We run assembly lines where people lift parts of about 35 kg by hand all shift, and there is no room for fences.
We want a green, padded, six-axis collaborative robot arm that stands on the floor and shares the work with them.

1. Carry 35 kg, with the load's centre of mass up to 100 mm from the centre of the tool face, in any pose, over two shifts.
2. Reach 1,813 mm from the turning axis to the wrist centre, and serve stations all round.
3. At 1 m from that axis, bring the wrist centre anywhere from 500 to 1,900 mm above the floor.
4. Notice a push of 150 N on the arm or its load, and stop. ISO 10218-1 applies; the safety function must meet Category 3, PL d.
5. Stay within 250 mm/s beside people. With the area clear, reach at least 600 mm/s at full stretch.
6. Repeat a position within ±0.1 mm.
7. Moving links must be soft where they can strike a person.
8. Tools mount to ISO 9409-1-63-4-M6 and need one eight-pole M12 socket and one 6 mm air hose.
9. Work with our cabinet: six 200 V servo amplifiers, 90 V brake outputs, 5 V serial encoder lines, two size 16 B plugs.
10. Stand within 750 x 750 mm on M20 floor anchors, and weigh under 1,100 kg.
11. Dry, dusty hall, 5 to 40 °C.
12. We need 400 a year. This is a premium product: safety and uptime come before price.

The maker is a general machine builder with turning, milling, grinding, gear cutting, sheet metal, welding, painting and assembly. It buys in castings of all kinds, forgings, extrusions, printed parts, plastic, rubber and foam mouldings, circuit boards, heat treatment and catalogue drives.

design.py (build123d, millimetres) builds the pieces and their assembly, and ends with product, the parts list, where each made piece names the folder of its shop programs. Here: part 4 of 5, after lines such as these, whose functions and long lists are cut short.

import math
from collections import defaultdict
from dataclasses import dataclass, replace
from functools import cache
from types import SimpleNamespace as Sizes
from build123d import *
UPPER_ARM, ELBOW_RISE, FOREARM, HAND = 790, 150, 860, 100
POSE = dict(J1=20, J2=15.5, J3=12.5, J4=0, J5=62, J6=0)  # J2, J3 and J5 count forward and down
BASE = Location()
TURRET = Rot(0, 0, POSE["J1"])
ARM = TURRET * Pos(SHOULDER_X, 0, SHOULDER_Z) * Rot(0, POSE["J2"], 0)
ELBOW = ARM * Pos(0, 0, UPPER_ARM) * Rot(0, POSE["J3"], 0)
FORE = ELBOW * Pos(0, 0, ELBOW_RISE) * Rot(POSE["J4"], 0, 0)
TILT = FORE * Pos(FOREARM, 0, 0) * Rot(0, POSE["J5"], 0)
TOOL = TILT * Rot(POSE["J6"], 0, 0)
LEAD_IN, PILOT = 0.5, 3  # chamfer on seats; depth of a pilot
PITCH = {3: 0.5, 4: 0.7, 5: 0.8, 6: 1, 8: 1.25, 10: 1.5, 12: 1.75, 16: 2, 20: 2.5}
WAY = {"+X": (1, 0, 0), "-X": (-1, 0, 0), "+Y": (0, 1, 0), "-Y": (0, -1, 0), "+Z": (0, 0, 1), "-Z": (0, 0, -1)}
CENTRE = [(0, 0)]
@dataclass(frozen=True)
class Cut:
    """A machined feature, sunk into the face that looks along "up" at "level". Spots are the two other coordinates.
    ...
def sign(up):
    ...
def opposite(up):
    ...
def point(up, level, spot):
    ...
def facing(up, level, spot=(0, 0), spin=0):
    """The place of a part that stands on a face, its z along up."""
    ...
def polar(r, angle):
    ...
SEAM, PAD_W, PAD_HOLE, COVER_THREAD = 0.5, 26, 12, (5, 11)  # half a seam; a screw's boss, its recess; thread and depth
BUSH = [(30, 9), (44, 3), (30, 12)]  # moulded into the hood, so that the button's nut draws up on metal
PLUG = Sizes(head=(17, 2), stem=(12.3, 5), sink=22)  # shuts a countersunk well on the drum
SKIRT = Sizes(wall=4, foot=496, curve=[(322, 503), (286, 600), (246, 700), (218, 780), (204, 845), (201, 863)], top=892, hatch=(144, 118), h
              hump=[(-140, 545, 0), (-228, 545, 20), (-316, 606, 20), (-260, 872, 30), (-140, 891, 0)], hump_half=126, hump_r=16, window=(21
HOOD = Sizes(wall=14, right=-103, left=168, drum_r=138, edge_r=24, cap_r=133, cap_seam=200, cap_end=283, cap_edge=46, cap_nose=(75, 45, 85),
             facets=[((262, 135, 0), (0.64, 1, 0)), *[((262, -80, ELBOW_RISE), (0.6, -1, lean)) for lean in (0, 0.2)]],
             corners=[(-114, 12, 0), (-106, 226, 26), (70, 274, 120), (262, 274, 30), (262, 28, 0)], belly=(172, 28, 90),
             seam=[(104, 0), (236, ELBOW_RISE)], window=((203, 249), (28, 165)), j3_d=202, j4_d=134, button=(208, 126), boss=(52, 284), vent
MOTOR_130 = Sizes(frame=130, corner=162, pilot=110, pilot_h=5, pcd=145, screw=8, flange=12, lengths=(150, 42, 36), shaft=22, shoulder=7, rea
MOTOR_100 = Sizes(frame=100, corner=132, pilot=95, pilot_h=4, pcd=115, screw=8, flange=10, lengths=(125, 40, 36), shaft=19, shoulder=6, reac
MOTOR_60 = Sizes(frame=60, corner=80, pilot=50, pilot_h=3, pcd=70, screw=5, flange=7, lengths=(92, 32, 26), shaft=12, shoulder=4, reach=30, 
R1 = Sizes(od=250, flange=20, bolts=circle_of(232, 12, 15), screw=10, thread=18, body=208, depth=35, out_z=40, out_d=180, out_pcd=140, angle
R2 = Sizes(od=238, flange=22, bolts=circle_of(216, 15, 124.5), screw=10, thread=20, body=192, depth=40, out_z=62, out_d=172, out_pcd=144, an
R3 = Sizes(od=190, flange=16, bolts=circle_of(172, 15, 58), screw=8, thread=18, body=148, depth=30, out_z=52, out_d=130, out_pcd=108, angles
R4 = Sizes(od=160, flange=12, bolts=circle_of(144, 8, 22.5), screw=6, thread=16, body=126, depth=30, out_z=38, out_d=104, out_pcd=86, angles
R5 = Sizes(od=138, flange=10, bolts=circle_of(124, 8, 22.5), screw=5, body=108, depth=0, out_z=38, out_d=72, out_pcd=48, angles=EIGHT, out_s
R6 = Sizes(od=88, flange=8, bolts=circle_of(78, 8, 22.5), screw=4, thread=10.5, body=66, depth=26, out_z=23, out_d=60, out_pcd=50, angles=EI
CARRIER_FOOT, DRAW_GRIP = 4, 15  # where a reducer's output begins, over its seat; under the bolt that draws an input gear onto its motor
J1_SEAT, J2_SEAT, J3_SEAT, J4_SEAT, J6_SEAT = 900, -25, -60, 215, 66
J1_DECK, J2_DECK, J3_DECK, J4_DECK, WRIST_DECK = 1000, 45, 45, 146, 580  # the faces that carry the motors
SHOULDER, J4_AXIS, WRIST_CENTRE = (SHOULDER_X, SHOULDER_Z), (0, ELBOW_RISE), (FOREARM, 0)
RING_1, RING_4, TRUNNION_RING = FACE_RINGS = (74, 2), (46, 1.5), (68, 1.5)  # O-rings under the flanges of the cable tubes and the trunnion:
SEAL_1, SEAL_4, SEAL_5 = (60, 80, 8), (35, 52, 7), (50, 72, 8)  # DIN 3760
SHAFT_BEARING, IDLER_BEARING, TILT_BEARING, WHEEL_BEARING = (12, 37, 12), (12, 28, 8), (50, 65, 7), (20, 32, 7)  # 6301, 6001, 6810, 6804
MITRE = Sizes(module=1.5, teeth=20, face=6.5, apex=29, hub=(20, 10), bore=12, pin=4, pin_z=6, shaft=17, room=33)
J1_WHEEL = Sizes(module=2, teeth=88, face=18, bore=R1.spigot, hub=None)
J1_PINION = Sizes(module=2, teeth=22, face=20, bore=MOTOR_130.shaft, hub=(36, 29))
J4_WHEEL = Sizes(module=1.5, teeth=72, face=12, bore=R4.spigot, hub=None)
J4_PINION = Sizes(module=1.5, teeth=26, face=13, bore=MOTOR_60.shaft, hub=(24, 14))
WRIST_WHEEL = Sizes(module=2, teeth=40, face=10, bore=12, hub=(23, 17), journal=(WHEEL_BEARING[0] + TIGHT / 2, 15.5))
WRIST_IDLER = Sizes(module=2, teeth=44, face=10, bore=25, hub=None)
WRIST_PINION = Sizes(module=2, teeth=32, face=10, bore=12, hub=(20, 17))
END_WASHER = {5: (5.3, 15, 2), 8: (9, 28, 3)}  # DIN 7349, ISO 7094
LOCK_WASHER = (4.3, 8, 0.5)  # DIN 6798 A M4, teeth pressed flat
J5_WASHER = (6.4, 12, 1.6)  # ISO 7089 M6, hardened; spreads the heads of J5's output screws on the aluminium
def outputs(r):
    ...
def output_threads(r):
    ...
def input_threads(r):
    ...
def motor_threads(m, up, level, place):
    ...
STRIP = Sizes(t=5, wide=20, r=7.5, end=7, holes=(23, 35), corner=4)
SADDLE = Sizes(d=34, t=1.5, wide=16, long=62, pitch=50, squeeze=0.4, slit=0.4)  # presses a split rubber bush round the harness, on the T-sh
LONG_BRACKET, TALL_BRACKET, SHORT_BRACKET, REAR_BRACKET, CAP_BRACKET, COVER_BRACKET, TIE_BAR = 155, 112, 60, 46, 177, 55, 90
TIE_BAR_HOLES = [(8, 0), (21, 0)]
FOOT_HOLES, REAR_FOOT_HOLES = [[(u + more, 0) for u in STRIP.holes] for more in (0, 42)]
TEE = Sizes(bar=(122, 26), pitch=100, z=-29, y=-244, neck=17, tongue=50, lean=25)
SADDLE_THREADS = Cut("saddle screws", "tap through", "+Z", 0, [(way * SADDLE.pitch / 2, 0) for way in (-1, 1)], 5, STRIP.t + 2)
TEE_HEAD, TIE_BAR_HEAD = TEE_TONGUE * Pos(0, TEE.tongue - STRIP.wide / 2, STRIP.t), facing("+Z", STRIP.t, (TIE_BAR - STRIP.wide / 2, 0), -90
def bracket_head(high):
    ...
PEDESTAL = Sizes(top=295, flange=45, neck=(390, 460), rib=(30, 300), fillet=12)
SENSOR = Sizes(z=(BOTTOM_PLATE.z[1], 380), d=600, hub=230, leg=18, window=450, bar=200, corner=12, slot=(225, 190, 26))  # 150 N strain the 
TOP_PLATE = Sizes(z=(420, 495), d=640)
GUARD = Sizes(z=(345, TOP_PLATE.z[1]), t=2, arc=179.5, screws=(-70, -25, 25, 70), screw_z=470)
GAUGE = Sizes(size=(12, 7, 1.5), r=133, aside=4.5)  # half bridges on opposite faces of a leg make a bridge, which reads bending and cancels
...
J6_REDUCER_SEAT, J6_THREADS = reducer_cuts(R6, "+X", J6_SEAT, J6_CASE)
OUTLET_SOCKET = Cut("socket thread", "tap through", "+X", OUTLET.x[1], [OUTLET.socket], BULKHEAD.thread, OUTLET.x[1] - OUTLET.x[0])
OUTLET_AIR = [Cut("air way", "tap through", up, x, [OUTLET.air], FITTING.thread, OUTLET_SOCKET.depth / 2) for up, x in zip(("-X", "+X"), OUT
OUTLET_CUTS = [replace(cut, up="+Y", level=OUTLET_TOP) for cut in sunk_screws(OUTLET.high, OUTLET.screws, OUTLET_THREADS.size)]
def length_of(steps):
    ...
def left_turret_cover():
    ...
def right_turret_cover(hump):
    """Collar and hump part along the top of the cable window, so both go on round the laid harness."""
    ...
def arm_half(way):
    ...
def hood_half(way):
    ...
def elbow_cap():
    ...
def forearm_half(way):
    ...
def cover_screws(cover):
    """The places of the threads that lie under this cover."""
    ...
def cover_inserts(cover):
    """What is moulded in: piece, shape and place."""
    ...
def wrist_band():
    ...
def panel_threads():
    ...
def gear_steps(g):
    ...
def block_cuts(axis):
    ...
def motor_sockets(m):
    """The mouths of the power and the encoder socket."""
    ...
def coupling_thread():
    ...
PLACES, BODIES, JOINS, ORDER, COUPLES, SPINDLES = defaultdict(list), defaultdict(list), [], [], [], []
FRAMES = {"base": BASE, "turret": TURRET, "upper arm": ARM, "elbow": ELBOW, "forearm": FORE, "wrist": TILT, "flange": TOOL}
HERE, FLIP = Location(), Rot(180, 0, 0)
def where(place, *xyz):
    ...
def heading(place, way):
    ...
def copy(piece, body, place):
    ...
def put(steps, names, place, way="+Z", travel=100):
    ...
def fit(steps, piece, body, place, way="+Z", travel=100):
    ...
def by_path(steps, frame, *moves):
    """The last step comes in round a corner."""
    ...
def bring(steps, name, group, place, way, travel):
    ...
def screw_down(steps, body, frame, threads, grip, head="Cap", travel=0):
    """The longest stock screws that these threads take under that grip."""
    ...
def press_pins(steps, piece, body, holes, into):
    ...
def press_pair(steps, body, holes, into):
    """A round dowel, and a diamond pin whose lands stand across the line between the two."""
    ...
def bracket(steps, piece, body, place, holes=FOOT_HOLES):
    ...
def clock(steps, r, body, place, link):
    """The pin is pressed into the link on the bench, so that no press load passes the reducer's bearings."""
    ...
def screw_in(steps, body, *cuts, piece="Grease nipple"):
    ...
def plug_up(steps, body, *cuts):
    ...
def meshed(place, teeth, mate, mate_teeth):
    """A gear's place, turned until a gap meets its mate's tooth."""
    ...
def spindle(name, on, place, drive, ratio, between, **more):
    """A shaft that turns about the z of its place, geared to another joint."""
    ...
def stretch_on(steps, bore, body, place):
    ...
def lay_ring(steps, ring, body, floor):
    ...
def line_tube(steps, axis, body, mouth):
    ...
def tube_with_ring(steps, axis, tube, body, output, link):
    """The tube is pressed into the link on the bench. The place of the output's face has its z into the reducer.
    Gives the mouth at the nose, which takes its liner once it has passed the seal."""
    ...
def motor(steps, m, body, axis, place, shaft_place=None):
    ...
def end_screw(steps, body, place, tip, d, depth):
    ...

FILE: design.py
def bearing(steps, number, inner_body, outer_body, place, way="+Z"):
    rings = [copy(f"Bearing {number} inner ring", inner_body, place), copy(f"Bearing {number} outer ring", outer_body, place)]
    put(steps, rings, place, way, 60)
    return rings


def mitre(steps, body, place):
    name = fit(steps, "Mitre gear", body, place, travel=30)
    JOINS.append([fit(steps, "Cross pin", body, place * facing("+Y", -MITRE.hub[0] / 2, (0, MITRE.pin_z)), travel=25), name, "press"])
    return name


def hollow_drive(steps, axis, body, driven, r, case, output, wheel, pinion, m, motor_place, ratio):
    """A hollow reducer with its wheel, then the motor with its pinion."""
    case, motor_place, group = FRAMES[body] * case, FRAMES[body] * motor_place, []
    unit = [copy(f"{axis} reducer case", body, case), copy(f"{axis} reducer output", driven, FRAMES[driven] * output), copy(f"{axis} reducer input", f"{axis} input", case)]
    put(group, unit, case)
    stretch_on(group, r.body, body, case)
    wheel_place = case * Pos(0, 0, input_threads(r).level) * FLIP
    wheel_name = fit(group, f"{axis} wheel", f"{axis} input", wheel_place)
    screw_down(group, f"{axis} input", case, input_threads(r), wheel.face / 2)
    bring(steps, f"{axis} reducer", group, case, "+Z", 100)
    screw_down(steps, body, case, Cut("reducer screws", "tap", "+Z", 0, r.bolts, r.screw, r.thread), r.flange)
    pinion_place, group = meshed(motor_place * Pos(0, 0, m.shoulder), pinion.teeth, case, wheel.teeth), []
    motor(group, m, body, axis, motor_place, pinion_place * Pos(0, 0, -m.shoulder))
    pinion_name = fit(group, f"{axis} pinion", f"{axis} rotor", pinion_place)
    end_screw(group, f"{axis} rotor", pinion_place, length_of(gear_steps(pinion)), m.tip, 2.5 * m.tip)
    bring(steps, f"{axis} motor", group, motor_place, "-Z", 330)
    screw_down(steps, body, motor_place, motor_threads(m, "-Z", 0, HERE), m.flange)
    spindle(f"{axis} input", body, case, axis, ratio, [unit[2], unit[1]], unit=True)
    spindle(f"{axis} rotor", body, motor_place, f"{axis} input", -wheel.teeth / pinion.teeth, [pinion_name, wheel_name])


def direct_drive(steps, axis, body, r, case, output, m, motor_place, ratio):
    """A reducer with its stop block; its input gear goes in and comes out with the motor."""
    case, motor_place, block = FRAMES[body] * case, FRAMES[body] * motor_place, STOPS[axis].block
    unit = [copy(f"{axis} reducer case", body, case), copy(f"{axis} reducer output", "upper arm", ARM * output)]
    put(group := [], unit, case)
    stretch_on(group, r.body, body, case)
    bring(steps, f"{axis} reducer", group, case, "+Z", 200)
    threads = Cut("reducer screws", "tap", "+Z", 0, [r.bolts[k] for k in block], r.screw, r.thread)
    screw_down(steps, body, case, replace(threads, spots=[s for s in r.bolts if s not in threads.spots]), r.flange)
    middle = Vector(r.bolts[block[len(block) // 2]])
    fit(steps, f"{axis} stop block", body, case * facing("+Z", r.flange, spin=math.degrees(math.atan2(middle.Y, middle.X))))
    screw_down(steps, body, case, threads, r.flange + block_cuts(axis)[0].floor)
    motor(group := [], m, body, axis, motor_place)
    pinion = fit(group, f"{axis} reducer input", f"{axis} rotor", motor_place)
    screw_down(group, f"{axis} rotor", motor_place, Cut("draw bolt", "tap", "+Z", m.reach, CENTRE, m.tip, 2.5 * m.tip), DRAW_GRIP, travel=120)
    bring(steps, f"{axis} motor", group, motor_place, "-Z", 200)
    screw_down(steps, body, motor_place, motor_threads(m, "-Z", 0, HERE), m.flange)
    spindle(f"{axis} rotor", body, motor_place, axis, ratio, [pinion, unit[1]], unit=True)


def cross_shaft(steps, body, place, gear_piece):
    """A mitre gear, two bearings and a spur gear on one shaft; place lies at the mitre's apex, z outward."""
    shaft_place, group = place * Pos(0, 0, MITRE.apex - MITRE.shaft), []
    shaft = fit(group, "Cross shaft", body, shaft_place)
    for z, way in ((MITRE.apex, "-Z"), (WRIST.floor - SHAFT_BEARING[2], "+Z")):
        JOINS.append([bearing(group, 6301, body, "forearm", place * Pos(0, 0, z), way)[0], shaft, "press"])
    bevel = mitre(group, body, place * Pos(0, 0, MITRE.apex) * FLIP)
    fit(group, "Key", body, shaft_place, "+X", 20)
    bring(steps, body, group, place, "+Z", 100)
    return bevel, lambda: spur_gear(steps, gear_piece, body, place)


def gear_screw(steps, body, place):
    end_screw(steps, body, place, WRIST.floor + length_of(gear_steps(WRIST_WHEEL)), SHAFT_TIP.size, SHAFT_TIP.depth + 0.5)


def spur_gear(steps, piece, body, place):
    name = fit(steps, piece, body, place * Pos(0, 0, WRIST.floor), travel=50)
    gear_screw(steps, body, place)
    return name


def j5_wheel(steps, place):
    """The wheel brings its bearing into the flange on the reducer's back."""
    (_, spigot), (_, plate), _ = INPUT_FLANGE.outside
    fit(steps, "J5 input flange", "forearm", place * Pos(0, 0, WRIST.floor + R5.flange - spigot), travel=50)
    screw_down(steps, "forearm", FORE * J5_CASE, INPUT_FLANGE_THREADS, plate, "Button")
    wheel = fit(group := [], "Wrist wheel", "J5 input", place * Pos(0, 0, WRIST.floor))
    JOINS.append([bearing(group, 6804, "J5 input", "forearm", place * Pos(0, 0, WRIST.floor + WRIST_WHEEL.journal[1] - WHEEL_BEARING[2]), "-Z")[0], wheel, "press"])
    bring(steps, "J5 wheel", group, place, "+Z", 50)
    gear_screw(steps, "J5 input", place)
    return wheel


def retainer(steps, place):
    fit(steps, "Bearing retainer", "forearm", place * Pos(0, 0, WRIST.floor), travel=50)
    screw_down(steps, "forearm", place, replace(TRUNNION_CUTS[1], level=WRIST.floor), RETAINER.t)


def coupling_hub(steps, body, place, shaft):
    JOINS.append([fit(steps, "Coupling hub", body, place, travel=40), shaft, "clamp"])
    screw_down(steps, body, place, coupling_thread(), COUPLING.screw[1] - coupling_thread().level)

def wrist_train(steps, axis, up, wheel, wheel_joint, wheel_place):
    """From the wheel on the J5 axis back to the motor: idler, cross shaft, mitre pair, drive shaft."""
    _, idler_axis, cross_axis = [FORE * facing(up, 0, spot) for spot in TRAIN[up]]
    idler_place = meshed(idler_axis, WRIST_IDLER.teeth, wheel_place, WRIST_WHEEL.teeth)
    cross_place = meshed(cross_axis, WRIST_PINION.teeth, idler_place, WRIST_IDLER.teeth)
    motor_place, rotor, group = FORE * WRIST_MOTORS[up], f"{axis} rotor", []
    bevel_place = meshed(motor_place * Pos(0, 0, APEX_X - MITRE.apex - WRIST_DECK), MITRE.teeth, cross_place * Pos(0, 0, MITRE.apex) * FLIP, MITRE.teeth)
    along = lambda x: bevel_place * Pos(0, 0, x - APEX_X + MITRE.apex)
    shaft = fit(group, "Drive shaft", rotor, along(SHAFT_END))
    for x, way in ((REAR_BEARING, "-Z"), (FRONT_BEARING, "+Z")):
        JOINS.append([bearing(group, 6301, rotor, "forearm", along(x), way)[0], shaft, "press"])
    first = mitre(group, rotor, bevel_place)
    fit(group, "Short key", rotor, along(SHAFT_END), "+X", 20)
    coupling_hub(group, rotor, along(SHAFT_END + COUPLING.hub) * FLIP, shaft)
    fit(group, "Coupling spider", rotor, along(SHAFT_END - (COUPLING.gap + COUPLING.spider) / 2), "-Z", 30)
    bring(steps, f"{axis} drive shaft", group, FORE, "-X", 130)
    fit(steps, "Bearing sleeve", "forearm", along(REAR_BEARING - SLEEVE.long), "-Z", 60)
    motor(group := [], MOTOR_60, "forearm", axis, motor_place, along(WRIST_DECK))
    coupling_hub(group, rotor, along(SHAFT_END - COUPLING.gap - COUPLING.hub), MOTORS[axis].rotor)
    bring(steps, f"{axis} motor", group, FORE, "-X", 200)
    screw_down(steps, "forearm", motor_place, motor_threads(MOTOR_60, "-Z", 0, HERE), MOTOR_60.flange)
    second, fit_pinion = cross_shaft(steps, f"{axis} cross shaft", cross_place, "Wrist pinion")
    retainer(steps, cross_axis)
    pinion = fit_pinion()
    pin = fit(steps, "Idler pin", "forearm", idler_axis * Pos(0, 0, WRIST.floor - IDLER_PIN[0][1]), travel=50)
    seat, group = WRIST.floor + IDLER_PIN[1][1], []
    idler = fit(group, "Wrist idler", f"{axis} idler", idler_place * Pos(0, 0, seat - IDLER_BORE[0][1]))
    JOINS.append([bearing(group, 6001, "forearm", f"{axis} idler", idler_axis * Pos(0, 0, seat))[1], idler, "press"])
    bring(steps, f"{axis} idler", group, idler_axis, "+Z", 40)
    fit(steps, "End washer M5", "forearm", idler_axis * Pos(0, 0, seat + IDLER_BEARING[2]), travel=40)
    screw_down(steps, "forearm", FORE, IDLER_THREADS[up], IDLER_PIN[1][1] + IDLER_BEARING[2] + END_WASHER[5][2], "Button")
    spindle(f"{axis} idler", "forearm", idler_axis, wheel_joint, -WRIST_WHEEL.teeth / WRIST_IDLER.teeth, [idler, wheel])
    spindle(f"{axis} cross shaft", "forearm", cross_axis, f"{axis} idler", -WRIST_IDLER.teeth / WRIST_PINION.teeth, [pinion, idler])
    spindle(rotor, "forearm", motor_place, f"{axis} cross shaft", 1, [first, second])


def cover(piece, body, spec, turn=HERE, way=None, fittings=()):
    """A cover with what is moulded into it and fitted to it, then its screws."""
    frame, group = FRAMES[body] * turn, []
    name, inserts = copy(piece, body, frame), [copy(kind, body, frame * place) for kind, _, place in cover_inserts(spec)]
    put(group, inserts, frame)
    put(group, [name], frame, spec.pull)
    JOINS.extend([name, insert, "overmould"] for insert in inserts)
    for kind, place in fittings:
        fit(group, kind, body, frame * place, travel=50)
    bring(ORDER, name.lower().replace("-", " "), group, frame, way or spec.pull, 250 if way else 450)
    for place in cover_screws(spec):
        fit(ORDER, "Cover screw", body, frame * place, travel=20)
    for place in getattr(spec, "plugs", []):
        JOINS.append([fit(ORDER, "Hole plug", body, frame * place * Pos(0, 0, DRUM_PAD - (PLUG.sink - PLUG.head[0]) / 2), travel=20), name, "press"])


def earth_screws(steps, body, threads):
    screw_in(steps, body, threads, piece="Earth lock washer")
    screw_down(steps, body, FRAMES[body], threads, LOCK_WASHER[2], "Earth")


def leg_sensors(k, leg):
    """One channel's gauges on top, underside and both flanks of a leg along x, and its thermistor, on hub and rim in turn."""
    up, (low, top) = GAUGE_SIDES[k], SENSOR.z
    aside = sign(up) * GAUGE.aside
    flanks = [facing(way, sign(way) * SENSOR.leg / 2, (GAUGE.r, (low + top) / 2 + aside)) for way in (up, opposite(up))]
    gauges = [facing("+Z", top, (GAUGE.r, aside)), facing("-Z", low, (GAUGE.r, aside)), *flanks]
    return [("Strain gauge", place) for place in gauges] + [("Thermistor", Pos(*(THERMISTOR.rim if (k + leg) % 2 else THERMISTOR.hub), top))]


def build_base():
    fit(ORDER, "Pedestal", "base", BASE)
    plate = fit(ORDER, "Bottom plate", "base", BASE)
    screw_down(ORDER, "base", BASE, BRIM_THREADS, SENSOR.z[0] - PEDESTAL.top)
    press_pair(ORDER, "base", RING_DOWELS, plate)
    sensor = fit(steps := [], "Sensor body", "base", BASE)
    for k in range(len(CHANNELS)):
        for leg in range(4):
            for piece, place in leg_sensors(k, leg):
                JOINS.append([fit(steps, piece, "base", CHANNELS[k] * Rot(0, 0, 90 * leg) * place, travel=20), sensor, "glue"])
    bring(ORDER, "sensor", steps, BASE, "+Z", 100)
    screw_down(ORDER, "base", BASE, RING_THREADS, SENSOR.z[1] - SENSOR.z[0])
    JOINS.append([fit(ORDER, "Sensor seal", "base", BASE), sensor, "glue"])
    for place in BOARD_PLACES:
        put(ORDER, [copy("Standoff", "base", place * Pos(*s)) for s in BOARD.holes], place)
        fit(ORDER, "Sensor board", "base", place * Pos(0, 0, BOARD.standoff[1]))
    screw_down(ORDER, "base", BOARD_PLACES[-1], replace(STANDOFF_THREADS, level=BOARD.standoff[1], depth=BOARD.standoff[2] + 1), BOARD.t)
    press_pair(ORDER, "base", HUB_DOWELS, sensor)
    spacer = fit(steps := [], "Sensor spacer", "base", Pos(0, 0, SENSOR.z[1]))
    press_pair(steps, "base", SPACER_DOWELS, spacer)
    bring(ORDER, "spacer", steps, BASE, "+Z", 100)
    plate = fit(ORDER, "Top plate", "base", BASE)
    screw_down(ORDER, "base", BASE, HUB_THREADS, TOP_PLATE_CUTS[1].floor - SENSOR.z[1])
    screw_in(ORDER, "base", GLAND_THREADS, piece="Cable gland")
    screw_in(ORDER, "base", BREATHER_THREAD, piece="Breather")
    for place in TOP_PLATE_CUTS[-1].places:
        JOINS.append([fit(ORDER, "Core plug", "base", place, travel=20), plate, "press"])
    earth_screws(ORDER, "base", BASE_EARTH)
    press_pair(ORDER, "base", HOUSING_DOWELS, plate)
    bracket(ORDER, "Tall cable bracket", "base", BASE_BRACKET)


def build_waist():
    turret = fit(steps := [], "Turret", "turret", TURRET)
    JOINS.append([fit(steps, "J1 seal", "turret", TURRET * Pos(0, 0, J1_GEAR_ROOM.floor), "-Z"), turret, "press"])
    hollow_drive(steps, "J1", "turret", "base", R1, J1_CASE, J1_OUTPUT, J1_WHEEL, J1_PINION, MOTOR_130, J1_MOTOR, RATIO["J1"])
    housing = fit(group := [], "J1 housing", "base", BASE)
    clock(group, R1, "base", J1_OUTPUT, housing)
    nose = tube_with_ring(group, "J1", TUBE_1, "base", Pos(0, 0, J1_SEAT - R1.out_z), housing)
    bring(steps, "J1 housing", group, BASE, "-Z", 160)
    screw_down(steps, "base", J1_OUTPUT, output_threads(R1), HOUSING.roof - PILOT)
    line_tube(steps, "J1", "base", nose)
    by_path(steps, BASE, (0, 0, 85), (0, -300, 0))
    bring(ORDER, "waist", steps, BASE, "+Z", 200)
    screw_down(ORDER, "base", BASE, HOUSING_THREADS, HOUSING.flange[1])
    direct_drive(ORDER, "J2", "turret", R2, J2_CASE, J2_OUTPUT, MOTOR_130, J2_MOTOR, -RATIO["J2"])
    bracket(ORDER, "Tall cable bracket", "turret", TURRET_BRACKET)
    bracket(ORDER, "Tie bar", "turret", TURRET_BAR, TIE_BAR_HOLES)
    bracket(ORDER, "Cover bracket", "turret", WINDOW_BRACKET)
    bracket(ORDER, "Cap bracket", "turret", HUMP_BRACKET)
    screw_in(ORDER, "turret", HUMP_POST, piece="Hump post")
    screw_in(ORDER, "turret", CHIN_POST, piece="Hood post")
    fit(ORDER, "Drum rail", "turret", rail := TURRET * DRUM_RAIL_PLACE)
    put(ORDER, [copy("Sunk screw M5x16", "turret", rail * Pos(*spot, DRUM_RAIL.t)) for spot in DRUM_RAIL.screws], rail, travel=20)
    screw_in(ORDER, "turret", TURRET_GREASE, SHOULDER_GREASE)
    plug_up(ORDER, "turret", *TURRET_VENTS)


def build_arm():
    arm = fit(steps := [], "Upper arm", "upper arm", ARM)
    clock(steps, R2, "upper arm", ARM * J2_OUTPUT, arm)
    clock(steps, R3, "upper arm", ARM * J3_OUTPUT, arm)
    for stop, hole, threads in zip(STOPS.values(), DOG_PINS, DOG_THREADS):
        press_pins(steps, "Hardened dowel 12", "upper arm", hole, arm)
        dog = fit(steps, "Stop dog", "upper arm", ARM * stop.dog)
        screw_down(steps, "upper arm", ARM, threads, DOG_CUTS[0].floor)
        for up in ("+X", "-X"):
            end = facing(up, sign(up) * DOG.size[0] / 2, (0, DOG.size[2] - DOG.pad[1] / 2))
            JOINS.append([fit(steps, "Stop buffer", "upper arm", ARM * stop.dog * end, travel=20), dog, "glue"])
    bring(ORDER, "upper arm", steps, ARM, "-Y", 150)
    screw_down(ORDER, "upper arm", ARM * J2_OUTPUT, output_threads(R2), ARM_BODY.plates[0] - PILOT)
    housing = fit(steps := [], "Elbow housing", "elbow", ELBOW)
    JOINS.append([fit(steps, "J4 seal", "elbow", ELBOW * facing("-X", J4_GEAR_ROOM.floor, J4_AXIS), "-Z"), housing, "press"])
    hollow_drive(steps, "J4", "elbow", "forearm", R4, J4_CASE, J4_OUTPUT, J4_WHEEL, J4_PINION, MOTOR_60, J4_MOTOR, RATIO["J4"])
    for place in CAP_BRACKETS:
        bracket(steps, "Cap bracket", "elbow", place)
    direct_drive(steps, "J3", "elbow", R3, J3_CASE, J3_OUTPUT, MOTOR_100, J3_MOTOR, RATIO["J3"])
    bracket(steps, "Short cable bracket", "elbow", ELBOW_BRACKET)
    bracket(steps, "Rear cable bracket", "elbow", J4_BRACKET, REAR_FOOT_HOLES)
    bracket(steps, "Tie bar", "elbow", DECK_BAR, TIE_BAR_HOLES)
    screw_in(steps, "elbow", *HOOD_POSTS, piece="Hood post")
    plug_up(steps, "elbow", *ELBOW_GREASE)
    bring(ORDER, "elbow", steps, ELBOW, "+Y", 150)
    screw_down(ORDER, "upper arm", ARM * J3_OUTPUT, output_threads(R3), ARM_BODY.plates[1] - PILOT)
    bracket(ORDER, "Tall cable bracket", "upper arm", ARM_BRACKET)
    screw_in(ORDER, "upper arm", ARM_EARTH, piece="Earth lock washer")
    screw_down(ORDER, "upper arm", ARM, ARM_EARTH, LOCK_WASHER[2], "Earth")
    fit(ORDER, "Tee plate", "upper arm", ARM * TEE_PLACE)
    screw_down(ORDER, "upper arm", ARM, TEE_THREADS, STRIP.t)
    forearm = fit(steps := [], "Forearm", "forearm", FORE, "-X")
    clock(steps, R4, "forearm", FORE * J4_OUTPUT, forearm)
    nose = tube_with_ring(steps, "J4", TUBE_4, "forearm", FORE * facing("-X", ROOT_FACE + PILOT), forearm)
    bring(ORDER, "forearm", steps, FORE, "+X", 160)
    put(ORDER, [copy("Washer plate", "forearm", FORE * facing("+X", ROOT_FLOOR - 1, spin=a)) for a in (0, 120, 240)], FORE, "+X", 380)
    screw_down(ORDER, "forearm", FORE * J4_OUTPUT, output_threads(R4), FORE_BODY.plate - 1 - PILOT + WASHER_PLATE.t, travel=380)
    line_tube(ORDER, "J4", "forearm", nose)
    bracket(ORDER, "Long cable bracket", "forearm", FORE_BRACKET)


def clamp_harness():
    """Where a clamp lies deep, bush and saddle go round the harness in the open, and slide along it."""
    aside = {"turret": 150, "arm": 0, "forearm": 0}  # the side from which their screws come
    for name, (body, head, bore) in CLAMPS.items():
        place, deep, group = FRAMES[body] * head, name in aside, []
        for piece in (f"Cable bush {bore}", "Cable saddle"):
            fit(group if deep else ORDER, piece, body, place, travel=36)
        if deep:
            bring(ORDER, f"{name} clamp", group, place, "+Y", 330)
        screw_down(ORDER, body, place, SADDLE_THREADS, SADDLE.t, "Button")
        if deep:
            by_path(ORDER, place, (0, 0, 10), (0, 30, 0), (aside[name], 300, 0))


def build_wrist():
    body = fit(steps := [], "Wrist body", "forearm", FORE)
    press_pair(steps, "forearm", WRIST_DOWELS, body)
    housing = fit(group := [], "Tilting housing", "wrist", TILT, "-Y")
    clock(group, R5, "wrist", TILT * J5_OUTPUT, housing)
    bring(steps, "tilting housing", group, FORE, "+X", 200)
    right, left = [FORE * facing(up, 0, WRIST_CENTRE) for up in TRAIN]
    unit = [copy("J5 reducer case", "forearm", FORE * J5_CASE), copy("J5 reducer output", "wrist", TILT * J5_OUTPUT), copy("J5 reducer input", "J5 input", FORE * J5_CASE)]
    put(group := [], unit, FORE)
    stretch_on(group, R5.body, "forearm", FORE * J5_CASE)
    bring(steps, "J5 reducer", group, FORE, "-Y", 100)
    screw_down(steps, "forearm", FORE, J5_THREADS, R5.flange)
    washer_seat = TILT * J5_OUTPUT * Pos(0, 0, R5.out_z + TILT_BODY.wall)
    put(steps, [copy("J5 bolt washer", "wrist", washer_seat * Pos(*s)) for s in outputs(R5)], washer_seat, travel=160)
    screw_down(steps, "wrist", TILT * J5_OUTPUT, output_threads(R5), TILT_BODY.wall + J5_WASHER[2], travel=160)
    JOINS.append([bearing(steps, 6810, "forearm", "wrist", TILT * facing("+Y", TILT_BODY.bearing))[1], housing, "press"])
    JOINS.append([fit(steps, "J5 seal", "wrist", TILT * facing("+Y", TILT_BODY.half - SEAL_5[2])), housing, "press"])
    spindle("J5 input", "forearm", right, "J5", RATIO["J5"], [unit[2], unit[1]], unit=True)
    wrist_train(steps, "J5", "-Y", j5_wheel(steps, right), "J5 input", right)

    lay_ring(steps, TRUNNION_RING, "forearm", left * Pos(0, 0, TRUNNION_GROOVE.floor))
    fit(steps, "Trunnion", "forearm", left * Pos(0, 0, TRUNNION.start))
    screw_down(steps, "forearm", FORE, TRUNNION_THREADS, TRUNNION.outside[-1][1])
    case = TILT * J6_CASE
    last_place = case * Pos(0, 0, MITRE.apex - J6_SEAT) * FLIP
    shaft_place = meshed(left * Pos(0, 0, MITRE.apex) * FLIP, MITRE.teeth, last_place, MITRE.teeth) * FLIP * Pos(0, 0, -MITRE.apex)
    inner, fit_wheel = cross_shaft(steps, "J6 wrist shaft", shaft_place, "Wrist wheel")
    retainer(steps, left)
    unit = [copy("J6 reducer case", "wrist", case), copy("J6 reducer output", "flange", TOOL * J6_CASE), copy("J6 reducer input", "J6 input", case)]
    put(group := [], unit, case)
    stretch_on(group, R6.body, "wrist", case)
    last = mitre(group, "J6 input", last_place)
    bring(steps, "J6 reducer", group, TILT, "+X", 120)
    screw_down(steps, "wrist", TILT, J6_THREADS, R6.flange)
    spindle("J6 input", "wrist", case, "J6", -RATIO["J6"], [unit[2], unit[1]], unit=True)
    spindle("J6 wrist shaft", "forearm", left, "J6 input", -1, [inner, last])
    wrist_train(steps, "J6", "+Y", fit_wheel(), "J6 wrist shaft", shaft_place)
    flange = fit(group := [], "Tool flange", "flange", TOOL * facing("+X", HAND - FLANGE.long), "-Z")
    clock(group, R6, "flange", TOOL * J6_CASE, flange)
    JOINS.append([fit(group, "Flange collar", "flange", TOOL * facing("+X", HAND - FLANGE.long), travel=40), flange, "glue"])
    bring(steps, "tool flange", group, TOOL, "+X", 100)
    screw_down(steps, "flange", TOOL * J6_CASE, output_threads(R6), FLANGE.long - PILOT - FLANGE.seat)
    for up, lid, turn in (("+Y", "Left gear lid", HERE), ("-Y", "Right gear lid", FLIP)):
        fit(steps, "Lid gasket", "forearm", FORE * turn, "+Y")
        fit(steps, lid, "forearm", FORE, up)
        screw_down(steps, "forearm", FORE, LID_THREADS[up], LID_FACE - WRIST.face, "Button")
    plug_up(steps, "forearm", WRIST_GREASE, *WRIST_VENTS, *MITRE_GREASE)
    plug_up(steps, "wrist", *TILT_GREASE)
    fit(group := [], "Tool outlet", "forearm", FORE, "+Y")
    screw_in(group, "forearm", OUTLET_SOCKET, piece="Tool socket")
    screw_in(group, "forearm", *OUTLET_AIR, piece="Air fitting")
    bring(steps, "tool outlet", group, FORE, "+Y", 100)
    screw_down(steps, "forearm", FORE, OUTLET_THREADS, OUTLET_CUTS[0].floor - LID_FACE)
    bring(ORDER, "wrist", steps, FORE, "+X", 200)
    for way in (1, -1):
        screw_down(ORDER, "forearm", FORE, replace(WRIST_THREADS, spots=[s for s in WRIST_THREADS.spots if s[0] * way > 0]), FORE_BODY.flange[2])
        by_path(ORDER, FORE, (-40, 0, 0), (0, way * 400, 0))
    fit(ORDER, "Hose clip", "forearm", FORE * CLIP_THREAD.places[0], travel=20)
    screw_down(ORDER, "forearm", FORE, CLIP_THREAD, 2 * HOSE_CLIP.t, "Button")


def build_panel():
    fit(steps := [], "Connector panel", "base", PANEL_PLACE)
    face, threads = PANEL_PLACE * Pos(0, 0, PANEL.t), replace(panel_threads(), depth=PANEL.t + 1.5)
    for spot in PANEL.sockets:
        fit(steps, "Main socket", "base", face * Pos(*spot))
        screw_down(steps, "base", PANEL_PLACE * Pos(*spot), replace(threads, spots=SOCKET.screws), SOCKET.flange[2])
    fit(steps, "Battery box", "base", face * Pos(*PANEL.battery))
    screw_down(steps, "base", PANEL_PLACE * Pos(*PANEL.battery), replace(threads, spots=BATTERY.screws), BATTERY.ear[2])
    fit(steps, "Earth lock washer", "base", PANEL_PLACE * Pos(*PANEL.earth) * FLIP)
    screw_down(steps, "base", PANEL_PLACE, replace(threads, up="-Z", level=0, spots=[PANEL.earth], depth=7), LOCK_WASHER[2], "Earth")
    for piece, spot in (*[("M12 socket", s) for s in PANEL.sensors], ("Air union", PANEL.air)):
        fit(steps, piece, "base", face * Pos(*spot))
        fit(steps, "Panel nut M12", "base", PANEL_PLACE * Pos(*spot) * FLIP)
    bring(ORDER, "panel", steps, BASE, "-X", 200)
    screw_down(ORDER, "base", BASE, replace(PANEL_THREADS, depth=COVER_THREAD[1]), PANEL.t, "Button")


def fit_skirt():
    """The foot's screws are reached through the hatches, the neck's before the turret's covers go on."""
    halves = (HERE, Rot(0, 0, 180))
    for piece, turn in zip(("Front skirt", "Rear skirt"), halves):
        shell = fit(group := [], piece, "base", BASE)
        for ring, threads in zip(("Skirt foot ring", "Skirt neck ring"), SKIRT_THREADS):
            JOINS.append([fit(group, ring, "base", turn * Pos(0, 0, threads.level), "-X", 350), shell, "glue"])
        bring(ORDER, piece.lower(), group, turn, "+X", 450)
    for turn in halves:
        for threads, lift in zip(SKIRT_THREADS, (130, 38)):
            screw_down(ORDER, "base", turn, replace(threads, spots=threads.spots[2:]), SKIRT.ring_t, "Button")
            by_path(ORDER, turn, (0, 0, lift), (0, -400, 0))
        fit(ORDER, "Hatch", "base", turn, "-Y", 150)
        screw_down(ORDER, "base", turn, replace(HATCH_THREADS[1], depth=COVER_THREAD[1]), SKIRT.well[1], "Button", 100)

def fit_covers():
    cover("Wrist band", "wrist", wrist_band())
    cover("Wrist band", "wrist", wrist_band(), FLIP, tuple(heading((TILT * FLIP).inverse() * FORE, "-Z")))
    cover("Right forearm cover", "forearm", forearm_half(-1))
    cover("Left forearm cover", "forearm", forearm_half(1))
    cover("Elbow hood", "elbow", hood_half(1), fittings=[("Resume button", BUSH_PLACE * Pos(0, 0, length_of(BUSH))), ("Panel nut M22", BUSH_PLACE * FLIP)])
    cover("Elbow belly", "elbow", hood_half(-1))
    cover("Elbow cap", "elbow", elbow_cap())
    for turn in (HERE, Rot(0, 0, 180)):
        fit(ORDER, "Sensor guard", "base", turn)
        by_path(ORDER, turn, (5, 0, 30), (400, 0, 0))
    for place in GUARD_PLACES:
        screw_down(ORDER, "base", place, GUARD_THREAD, GUARD.t, "Button")
    fit_skirt()
    cover("Right turret cover", "turret", right_turret_cover(hump=False))
    cover("Hump cover", "turret", right_turret_cover(hump=True))
    cover("Left turret cover", "turret", left_turret_cover())
    cover("Front arm cover", "upper arm", arm_half(1))
    cover("Rear arm cover", "upper arm", arm_half(-1))


MOTORS = {}
RATIO = dict(J1=36.75, J2=171, J3=141, J4=31, J5=80, J6=63)
TEE_PLACE = facing("-Y", TEE.y, (0, TEE.z))
GAUGE_SIDES = ("+Y", "-Y")  # of a leg that points along x, for each channel
CLAMPS = {"base": ("base", BASE_BRACKET * bracket_head(TALL_BRACKET), 28), "turret": ("turret", TURRET_BRACKET * bracket_head(TALL_BRACKET), 28),  # body, place, bore of the bush
          "window": ("turret", TURRET_BAR * TIE_BAR_HEAD, 21), "shoulder": ("upper arm", TEE_PLACE * TEE_HEAD, 21),
          "arm": ("upper arm", ARM_BRACKET * bracket_head(TALL_BRACKET), 21), "elbow": ("elbow", ELBOW_BRACKET * bracket_head(SHORT_BRACKET), 21), "deck": ("elbow", DECK_BAR * TIE_BAR_HEAD, 21),
          "hood": ("elbow", J4_BRACKET * bracket_head(REAR_BRACKET), 15), "forearm": ("forearm", FORE_BRACKET * bracket_head(LONG_BRACKET), 15)}


# ---------------------------------------------------------------- wiring; inside the covers
# The cabinet holds the amplifiers, the brake outputs and the stop circuit, which cuts the drives; its cables end at the connector panel.
#   200 V three-phase from six amplifiers, Main socket-1: J1 and J2 11 A (AWG12), J3 6 A (AWG16), J4 to J6 3 A (AWG20).
#   Earth: the sockets' first-make contacts go to the top plate and the panel; each motor has its wire, and earths its link; the upper arm has its own.
#   90 V from the brake outputs, Main socket-1: 22, 14 and 7 W a brake, by the motor's size; without current the brakes close.
#   5 V, 0.2 A an encoder on 0.5 mm2, which loses 0.08 V to the wrist, and its serial pair, Main socket-2; 6 V from the battery box keeps the turn counts. All six cores lie in one screen.
#   24 V, 0.7 A and four tool signals to the wrist's socket, and the input of the resume button, each in a screened cable, Main socket-2.
#   5 V, 0.1 A, RS-485 and screen for each of the two sensor boards, on an M12 socket of its own; each board reads its eight bridges at once, 1000 times a second.
POWER = {MOTOR_130.frame: ("M23 6", 12, 16, 11, 0.25), MOTOR_100.frame: ("M17 6", 16, 22, 6, 0.16), MOTOR_60.frame: ("M12 power 6", 20, 22, 3, 0.08)}  # sealed 630 V plug, AWG and amps of phases and brake
SLEEVING = "grey sleeve 40"
CUFFS = {"window": (25, 0), "shoulder": (-45, -5), "arm": (25, 0), "elbow": (25, 0)}  # where the sleeve of a loop ends: how far from each clamp, and at what angle to it
SIGNAL_CABLE = 5.1  # bears 390 degrees of twist a metre
ENCODER_LINES = list(zip(("5V", "GND", "RD", "XRD", "SCREEN"), ("brown 0.5 mm2", "white 0.5 mm2", "green", "yellow", "bare drain")))
BACKUP_LINES = [("6V", "red"), ("0V", "black")]
TOOL_LINES = list(zip(("24V", "TOOL 0V", "RI1", "RI2", "RO1", "RO2", "TOOL SCREEN"), ("brown", "white", "green", "yellow", "grey", "pink", "black")))
TOOL_JOINT = (520, 88, 10)  # the plug pair at which the wrist comes off, in the forearm's window


def wire_end(on, by, place, at, out, row="+X", **more):
    return {"on": on, "by": by, "at": where(place, *at), "out": heading(place, out), "row": heading(place, row), **more}


def clamp_holds():
    counts = defaultdict(int)
    for k, (name, (body, head, bore)) in enumerate(CLAMPS.items(), 1):
        counts[bore] += 1
        place = FRAMES[body] * head
        yield name, {"by": f"Cable bush {bore}-{counts[bore]}", "at": where(place, 0, 0, SADDLE.d / 2), "along": heading(place, "+Y"), "after": f"Cable saddle-{k}"}
        if name in CUFFS:
            cuff = place * Pos(0, 0, SADDLE.d / 2) * Pos(0, *polar(*CUFFS[name])) * Rot(2 * CUFFS[name][1], 0, 0)
            yield f"{name} cuff", {"at": where(cuff), "along": heading(cuff, "+Y")}


def led_by(frame, *points):
    return [where(frame, *p) for p in points]


def sensor_harnesses(k):
    """The gauges and the thermistor of each leg to their board, through a notch of the spacer; and that board to its socket."""
    board, way, (low, top) = f"Sensor board-{k + 1}", sign(GAUGE_SIDES[k]), SENSOR.z
    gauges = [("top", (1, 2, 3), 2.4, 25, []),  # pins on the board, place in the notch, free length, and the points of the way
              ("underside", (4, 5, 6), 9.6, 85, [(122, 12, low - 2), (122, 21, low + 6), (119, 21, top - 6), (113, 14, top + 3)]),
              ("near flank", (14, 13, 12), 4.8, (40, 50)[k], [(123, 13, top - 6), (117, 8, top + 3)]),
              ("far flank", (11, 10, 9), -7.2, (40, 50)[k], [(120, -16, top - 8), (114, -11, top + 3)])]
    for leg in range(4):
        turn, ends, holds, runs, wires = CHANNELS[k] * Rot(0, 0, 90 * leg), {"board": {"board": board, "ref": f"J{leg + 1}", "keyed": "by the length of its leads"}}, {}, [], []
        glue = lambda x, y: {"by": "glue", "on": "Sensor body-1", "at": where(turn, x, way * y, top + 1.2), "along": heading(turn, "-X")}
        places = [turn * place for _, place in leg_sensors(k, leg)]
        for j, (name, pins, aside, long, points) in enumerate(gauges):
            ends[name] = wire_end(f"Strain gauge-{16 * k + 4 * leg + j + 1}", "lead", places[j], (-GAUGE.size[0] / 2, 0, 1), "-X", "+Y", pitch=1)
            holds[f"{name} glue"] = glue(104, aside)
            runs.append([name, long, *led_by(turn, *[(x, way * y, z) for x, y, z in points]), f"{name} glue", (60, 64)[k], "board"])
            leads = zip(("EXC", f"S{2 * leg + j // 2}{'+-'[j % 2]}", "GND"), pins, ("red", ("green", "white")[j % 2], "black"))
            wires += [[net, f"{name}.{lead}", f"board.{pin}", f"AWG30 {colour} PTFE", 0.003] for lead, (net, pin, colour) in enumerate(leads, 1)]
        ends["thermistor"] = wire_end(f"Thermistor-{4 * k + leg + 1}", "lead", places[-1], (-THERMISTOR.size[0] / 2, 0, 1), "-X", "+Y", pitch=1)
        wires += [[f"T{leg}", "thermistor.1", "board.7", "AWG30 yellow PTFE", 0.001], ["GND", "thermistor.2", "board.8", "AWG30 black PTFE", 0.001]]
        if (k + leg) % 2:
            holds |= {"leg glue": glue(175, 0), "hub glue": glue(104, 0)}
            runs.append(["thermistor", 76, "leg glue", 73, "hub glue", (60, 64)[k], "board"])
        else:
            runs.append(["thermistor", (35, 40)[k], "board"])
        runs = [{"via": via, "cover": "twisted"} for via in runs]
        yield {"name": f"Leg {leg + 1} channel {k + 1}", "after": board, "ends": ends, "holds": holds, "runs": runs, "wires": wires}
    inside = [[(12, 44, 560), (-50, 68, 590), (-140, 81, 590)], [(-26, -38, 570), (-65, -5, 615), (-140, 50, 594)]][k]
    yield {"name": f"Sensor bus {k + 1}", "after": f"Cable gland-{k + 1}", "runs": [["board", (105, 95)[k], "gland", (305, 315)[k], *led_by(BASE, *inside), "socket"]],
           "holds": {"gland": {"by": f"Cable gland-{k + 1}", "at": where(CHANNELS[k], *BOARD.bus, TOP_PLATE.z[1] + GLAND.nut[0]), "along": WAY["+Z"]}},
           "ends": {"board": {"board": board, "ref": "J5", "after": board}, "socket": wire_end(f"M12 socket-{k + 1}", "solder", PANEL_PLACE, (*PANEL.sensors[k], PANEL.t - BULKHEAD.behind), "-Z", pitch=2)},
           "cables": [{"kind": "4x0.14 screened cable", "d": BUS_CABLE, "from": "board", "to": "socket",
                       "cores": [[net, str(pin), str(pin), colour, 0.1] for pin, (net, colour) in enumerate(zip(("+5V", "GND", "BUS_A", "BUS_B", "SCREEN"), ("brown", "blue", "white", "black", "bare drain")), 1)]}]}


def tool_harness():
    """The leads of the tool socket get their housing after it is screwed in."""
    ends = {"socket": wire_end("Tool socket-1", "lead", FORE, (OUTLET.x[1] - BULKHEAD.behind, *OUTLET.socket), "-X", "+Z", pitch=1.2),
            "joint": {"by": "M8 8", "at": where(FORE, *TOOL_JOINT), "out": heading(FORE, "+X"), "row": heading(FORE, "+Z"), "mates": "Arm.tool", "body": "forearm", "fitted_in_place": True}}
    holds = {name: {"by": "tape", "on": "Left gear lid-1", "at": where(FORE, x, LID_FACE + 3.2, OUTLET.socket[1]), "along": heading(FORE, "-X")} for name, x in (("front", 755), ("rear", 670))}
    return {"name": "Tool", "after": "@wrist", "ends": ends, "holds": holds, "runs": [["socket", 35, "front"], {"via": ["front", 87, "rear", 130, "joint"], "cover": "sleeve"}],
            "wires": [[net, f"joint.{pin}", f"socket.{pin}", f"AWG24 {colour}", 0.7] for pin, (net, colour) in enumerate(TOOL_LINES, 1)]}


def arm_harness():
    """Loose flexing power wires and thin screened signal cables, clamped on both sides of J1 to J4; none crosses J5 or J6.
    The hose passes beside the forearm's clamp, so that it twists over the whole forearm."""
    inside = PANEL.t - SOCKET.behind
    ends = {**{name: wire_end("Connector panel-1", "heavy-duty 41", PANEL_PLACE, (*spot, inside), "-Z", "+Y", drawn=f"Main socket-{k + 1}", amps=16, keyed="code pins")  # 40 and earth
               for k, (name, spot) in enumerate(zip(("power", "signal"), PANEL.sockets))},
            "battery": wire_end("Battery box-1", "lead", PANEL_PLACE, (*PANEL.battery, PANEL.t), "-Z", pitch=2),
            "earth": wire_end("Earth screw M4x6-1", "ring M4", PANEL_PLACE, (*PANEL.earth, -LOCK_WASHER[2]), "+X", "-Z"),
            **{name: wire_end(f"Earth screw M4x8-{k + 1}", "ring M4", BASE, (*spot, BASE_EARTH.level + LOCK_WASHER[2]), "+X", "+Z") for k, (name, spot) in enumerate(zip(("base earth", "earth link"), BASE_EARTH.spots))},
            "arm earth": wire_end("Earth screw M4x8-3", "ring M4", ARM, point("Y", J3_FLOOR - LOCK_WASHER[2], ARM_EARTH.spots[0]), "-X", "-Y"),
            "air in": wire_end("Air union-1", "fitting", PANEL_PLACE, (*PANEL.air, PANEL.t - BULKHEAD.behind), "-Z"),
            **{net: {"by": "splice", "at": [-165, 32, z], "along": [0.6, -0.8, 0]} for net, z in (("6V", 650), ("0V", 635))},
            "jackets": {"by": "strip", "at": [-135, 3, 600], "along": [0.8, 0, -0.6]},
            "button": wire_end("Resume button-1", "spade 2.8", ELBOW, (*HOOD.button, HOOD.boss[1] - BUTTON.behind), "-Z", pitch=8),
            "tool": {"by": "M8 8", "at": where(FORE, *TOOL_JOINT), "out": heading(FORE, "-X"), "row": heading(FORE, "+Z"), "mates": "Tool.joint", "body": "forearm"},
            "air out": wire_end("Air fitting-1", "fitting", FORE, (OUTLET.x[0] - FITTING.long, *OUTLET_AIR[0].spots[0]), "-X", "+Z")}
    wires = [["PE", "power.PE", "base earth.1", "AWG12 green-yellow"], ["PE", "signal.PE", "earth.1", "AWG12 green-yellow"], ["PE", "earth link.1", "arm earth.1", "AWG16 green-yellow flex"],
             *[[net, f"battery.{pin}", f"{net}.1", f"AWG24 {colour}", 0.01] for pin, (net, colour) in enumerate(BACKUP_LINES, 1)]]
    cables = [{"kind": "PU hose 6x4 blue", "d": FITTING.hose, "from": "air in", "to": "air out"},
              {"kind": "2x0.14 screened robot cable", "d": 4, "from": "signal", "to": "button", "cores": [["RESUME 24V", "31", "1", "brown", 0.02], ["RESUME", "32", "2", "white", 0.02], ["RESUME SCREEN", "33", "3", "bare drain", 0]]},
              {"kind": "6x0.25 PTFE screened robot cable", "d": SIGNAL_CABLE, "from": "signal", "to": "tool",
               "cores": [[net, str(33 + pin), str(pin), "bare drain" if "SCREEN" in net else colour, 0.7] for pin, (net, colour) in enumerate(TOOL_LINES, 1)]}]
    for k, name in enumerate(POSE):
        m = MOTORS[name]
        plug, phase, brake, amps, release = POWER[m.size.frame]
        for end, by, at in zip(("motor", "encoder"), (plug, "M12 8"), motor_sockets(m.size)):
            ends[f"{name} {end}"] = wire_end(m.stator, by, m.place, at, m.size.out, "+Y" if m.size.out[2] else "+Z", keyed="by the length and the tag of its branch")
        leads = [("U", phase, "red", amps), ("V", phase, "white", amps), ("W", phase, "black", amps), ("PE", phase, "green-yellow", 0), ("BK+", brake, "yellow", release), ("BK-", brake, "blue", release)]
        wires += [[net if net == "PE" else f"{name} {net}", f"power.{6 * k + pin}", f"{name} motor.{pin}", f"AWG{size} {colour} flex 600 V", load] for pin, (net, size, colour, load) in enumerate(leads, 1)]
        lines = [(f"{name} {net}", f"signal.{5 * k + pin}", colour, 0.2) for pin, (net, colour) in enumerate(ENCODER_LINES, 1)] + [(net, f"{net}.1", colour, 0.01) for net, colour in BACKUP_LINES]
        wires += [[net, start, f"jackets.{7 * k + pin}", f"{'0.5' if 'mm2' in colour else '0.14'} mm2 {colour.split()[0].replace('bare', 'black')} PTFE", load] for pin, (net, start, colour, load) in enumerate(lines, 1)]
        cables.append({"kind": "6x0.14 PTFE screened robot cable", "d": SIGNAL_CABLE, "from": "jackets", "to": f"{name} encoder",
                       "cores": [[net, str(7 * k + pin), str(pin), colour, load] for pin, (net, _, colour, load) in enumerate(lines, 1)]})
    holds = {"fan": {"at": [-85, 0, 545], "along": [0.8, 0, -0.6]}, **dict(clamp_holds()),
             "air clip": {"by": "Hose clip-1", "at": where(FORE * CLIP_THREAD.places[0], 0, -HOSE_CLIP.reach, HOSE_CLIP.d / 2), "along": heading(FORE, "+X"), "after": "Hose clip-1"}}
    routes = [  # from, free length, to, cover, and the points of its way
        ("power", 172, "fan", None, BASE, (-140, -58, 600)), ("signal", 68, "jackets", None, BASE), ("jackets", 77, "fan", None, BASE), ("battery", 190, "fan", None, BASE, (-160, 68, 630)),
        ("earth", 145, "fan", None, BASE, (-190, 22, 561), (-140, 8, 562)), ("air in", 155, "fan", None, BASE, (-145, 58, 566)), ("6V", 75, "jackets", None, BASE), ("0V", 60, "jackets", None, BASE),
        ("base earth", 135, "fan", None, BASE, (-112, -48, 520), (-118, -15, 555)), ("earth link", 135, "fan", None, BASE, (-112, 48, 520), (-118, 15, 555)),
        ("fan", 135, "base", "ties", BASE, (-40, 0, 530), (-8, 0, 555)),
        ("base", 536, "turret", "braid", TURRET, (0, 0, 830), (0, -4, 990)),
        ("turret", 245, "J1 motor", "sleeve", TURRET, (-20, -5, 1160), (-85, 22, 1160), (-120, 30, 1125)),
        ("turret", 255, "J1 encoder", None, TURRET, (-15, -8, 1175), (-70, 15, 1200), (-95, 33, 1160)),
        ("turret", 325, "J2 motor", "sleeve", TURRET, (0, -5, 1200), (5, 50, 1245), (25, 125, 1255)),
        ("turret", 390, "J2 encoder", None, TURRET, (-3, -5, 1200), (0, 50, 1260), (40, 165, 1256)),
        ("turret", 420, "window", "ties", TURRET, (-18, -15, 1150), (-68, -8, 1166), (-130, 0, 1110), (-115, -35, 1045), (-72, -100, 1024)),
        *[(name, abs(far), f"{name} cuff", None, BASE) for name, (far, _) in CUFFS.items()],
        ("window cuff", 410, "shoulder cuff", SLEEVING, TURRET, (-65, -215, 1005), (-45, -262, 965), (15, -290, 990), (85, -295, 1075), (132, -280, 1140)),
        ("shoulder", 814, "arm", "ties", ARM, (0, -215, 100), (0, -190, 220), (0, -180, 560), (0, -158, 725), (0, -178, 772)),
        ("arm", 150, "arm earth", None, ARM, (-12, -190, 778), (-30, -160, 790), (-18, -137, 790)),
        ("arm cuff", 500, "elbow cuff", SLEEVING, ELBOW, (12, -283, -25), (65, -312, -58), (145, -295, -50), (210, -235, -5), (228, -160, 42)),
        ("elbow", 225, "deck", "ties", ELBOW, (228, 0, 52), (205, 50, 56), (160, 65, 65)),
        ("deck", 190, "J3 motor", "sleeve", ELBOW, (78, 78, 52), (80, 105, 0), (85, 122, -45)),
        ("deck", 215, "J3 encoder", None, ELBOW, (72, 82, 54), (78, 120, 5), (80, 152, -42)),
        ("deck", 240, "J4 motor", "sleeve", ELBOW, (70, 82, 85), (35, 116, 135), (35, 85, 193)),
        ("deck", 240, "J4 encoder", None, ELBOW, (68, 82, 85), (28, 122, 135), (35, 100, 188)),
        ("deck", 340, "button", None, ELBOW, (72, 90, 80), (100, 135, 110), (170, 138, 165), (201, 130, 200)),
        ("deck", 290, "hood", "ties", ELBOW, (30, 72, 70), (-30, 100, 78), (-58, 132, 112), (-60, 115, 145)),
        ("hood", 540, "forearm", "braid", FORE, (-47, 16, 0), (0, -2, 0), (200, -3, 0)),
        *[("forearm", long, f"{name} {end}", cover, FORE, (432, s * 10, s * 1), (462, s * 38, s * z)) for name, s in (("J5", -1), ("J6", 1)) for end, long, cover, z in (("motor", 125, "sleeve", 26), ("encoder", 120, None, 12))],
        ("forearm", 135, "tool", None, FORE, (436, 12, 0), (458, 64, 6)), ("hood", 815, "air clip", None, FORE, (-40, 24, 0), (0, 9, 0), (200, 8, 0), (400, 32, -8), (465, 55, -11), (545, 94, -11)),
        ("air clip", 104, "air out", None, FORE)]
    runs = [{"via": [a, long, *led_by(frame, *points), b], **({"cover": cover} if cover else {})} for a, long, b, cover, frame, *points in routes]
    for place in (*[ends[f"{name} {end}"] for name in ("J5", "J6") for end in ("motor", "encoder")], ends["tool"], ends["air out"]):
        place["after"] = "@wrist"
    before_wrist = next(step["put"][0] for step, following in zip(ORDER, ORDER[1:]) if following.get("group") == "wrist")
    return {"name": "Arm", "after": before_wrist, "ends": ends, "holds": holds, "runs": runs, "wires": wires, "cables": cables}


# ---------------------------------------------------------------- the bill of pieces
GREEN, BLACK, YELLOW = "#6ec81e plastic", "#1d1d20 paint", "#f2c200 paint"


def made(material, finish, *names):
    return {name: {"folder": name.lower().replace(" ", "_"), "material": material, "finish": finish} for name in names}


def thread(d, a, b, male=False, pitch=None):
    return {"male": male, "d": d, "pitch": pitch or PITCH[d], "from": list(a), "to": list(b)}


def axial_thread(d, a, b, male=False, pitch=None):
    return thread(d, (0, 0, a), (0, 0, b), male, pitch)


def threads_of(cut):
    return [thread(cut.size, point(cut.up, cut.level, s), point(cut.up, cut.floor, s)) for s in cut.spots]


def bought(name, material, finish, grams, threads=()):
    return {"bought": name, "material": material, "finish": finish, "grams": grams, "threads": list(threads)}


def standoff_piece(d, high, stud, material, grams):
    return bought(f"hexagon standoff M{d}x{high}, male and female", material, "nickel", grams, [axial_thread(d, 0, -stud, True), axial_thread(d, high, high - stud - 1)])


def motor_pieces(m, name, grams):
    name = f"AC servo motor 200 V {name}, flange {m.frame}, with 90 V spring-applied brake, absolute encoder and IP67 sockets"
    tip = [axial_thread(m.tip, m.reach, m.reach - 2.5 * m.tip)]
    parts = [("stator", "steel", BLACK, []), ("rotor", "steel", "bright steel", tip), ("brake", "steel", "blackened steel", []), ("encoder", "plastic", "#c0281e plastic", [])]
    return {f"Motor {m.frame} {part}": bought(name, material, finish, g, threads) for (part, material, finish, threads), g in zip(parts, grams)}


def reducer_pieces(axis, r, name, grams, input_ends=(), case_ends=()):
    name = f"{name}, {RATIO[axis]} to 1, with main bearings and output seal"
    parts = [("case", "grey steel", case_ends), ("output", "bright steel", threads_of(output_threads(r))), ("input", "blackened steel", input_ends)]
    return {f"{axis} reducer {part}": bought(name, "alloy steel", finish, g, threads) for (part, finish, threads), g in zip(parts, grams)}
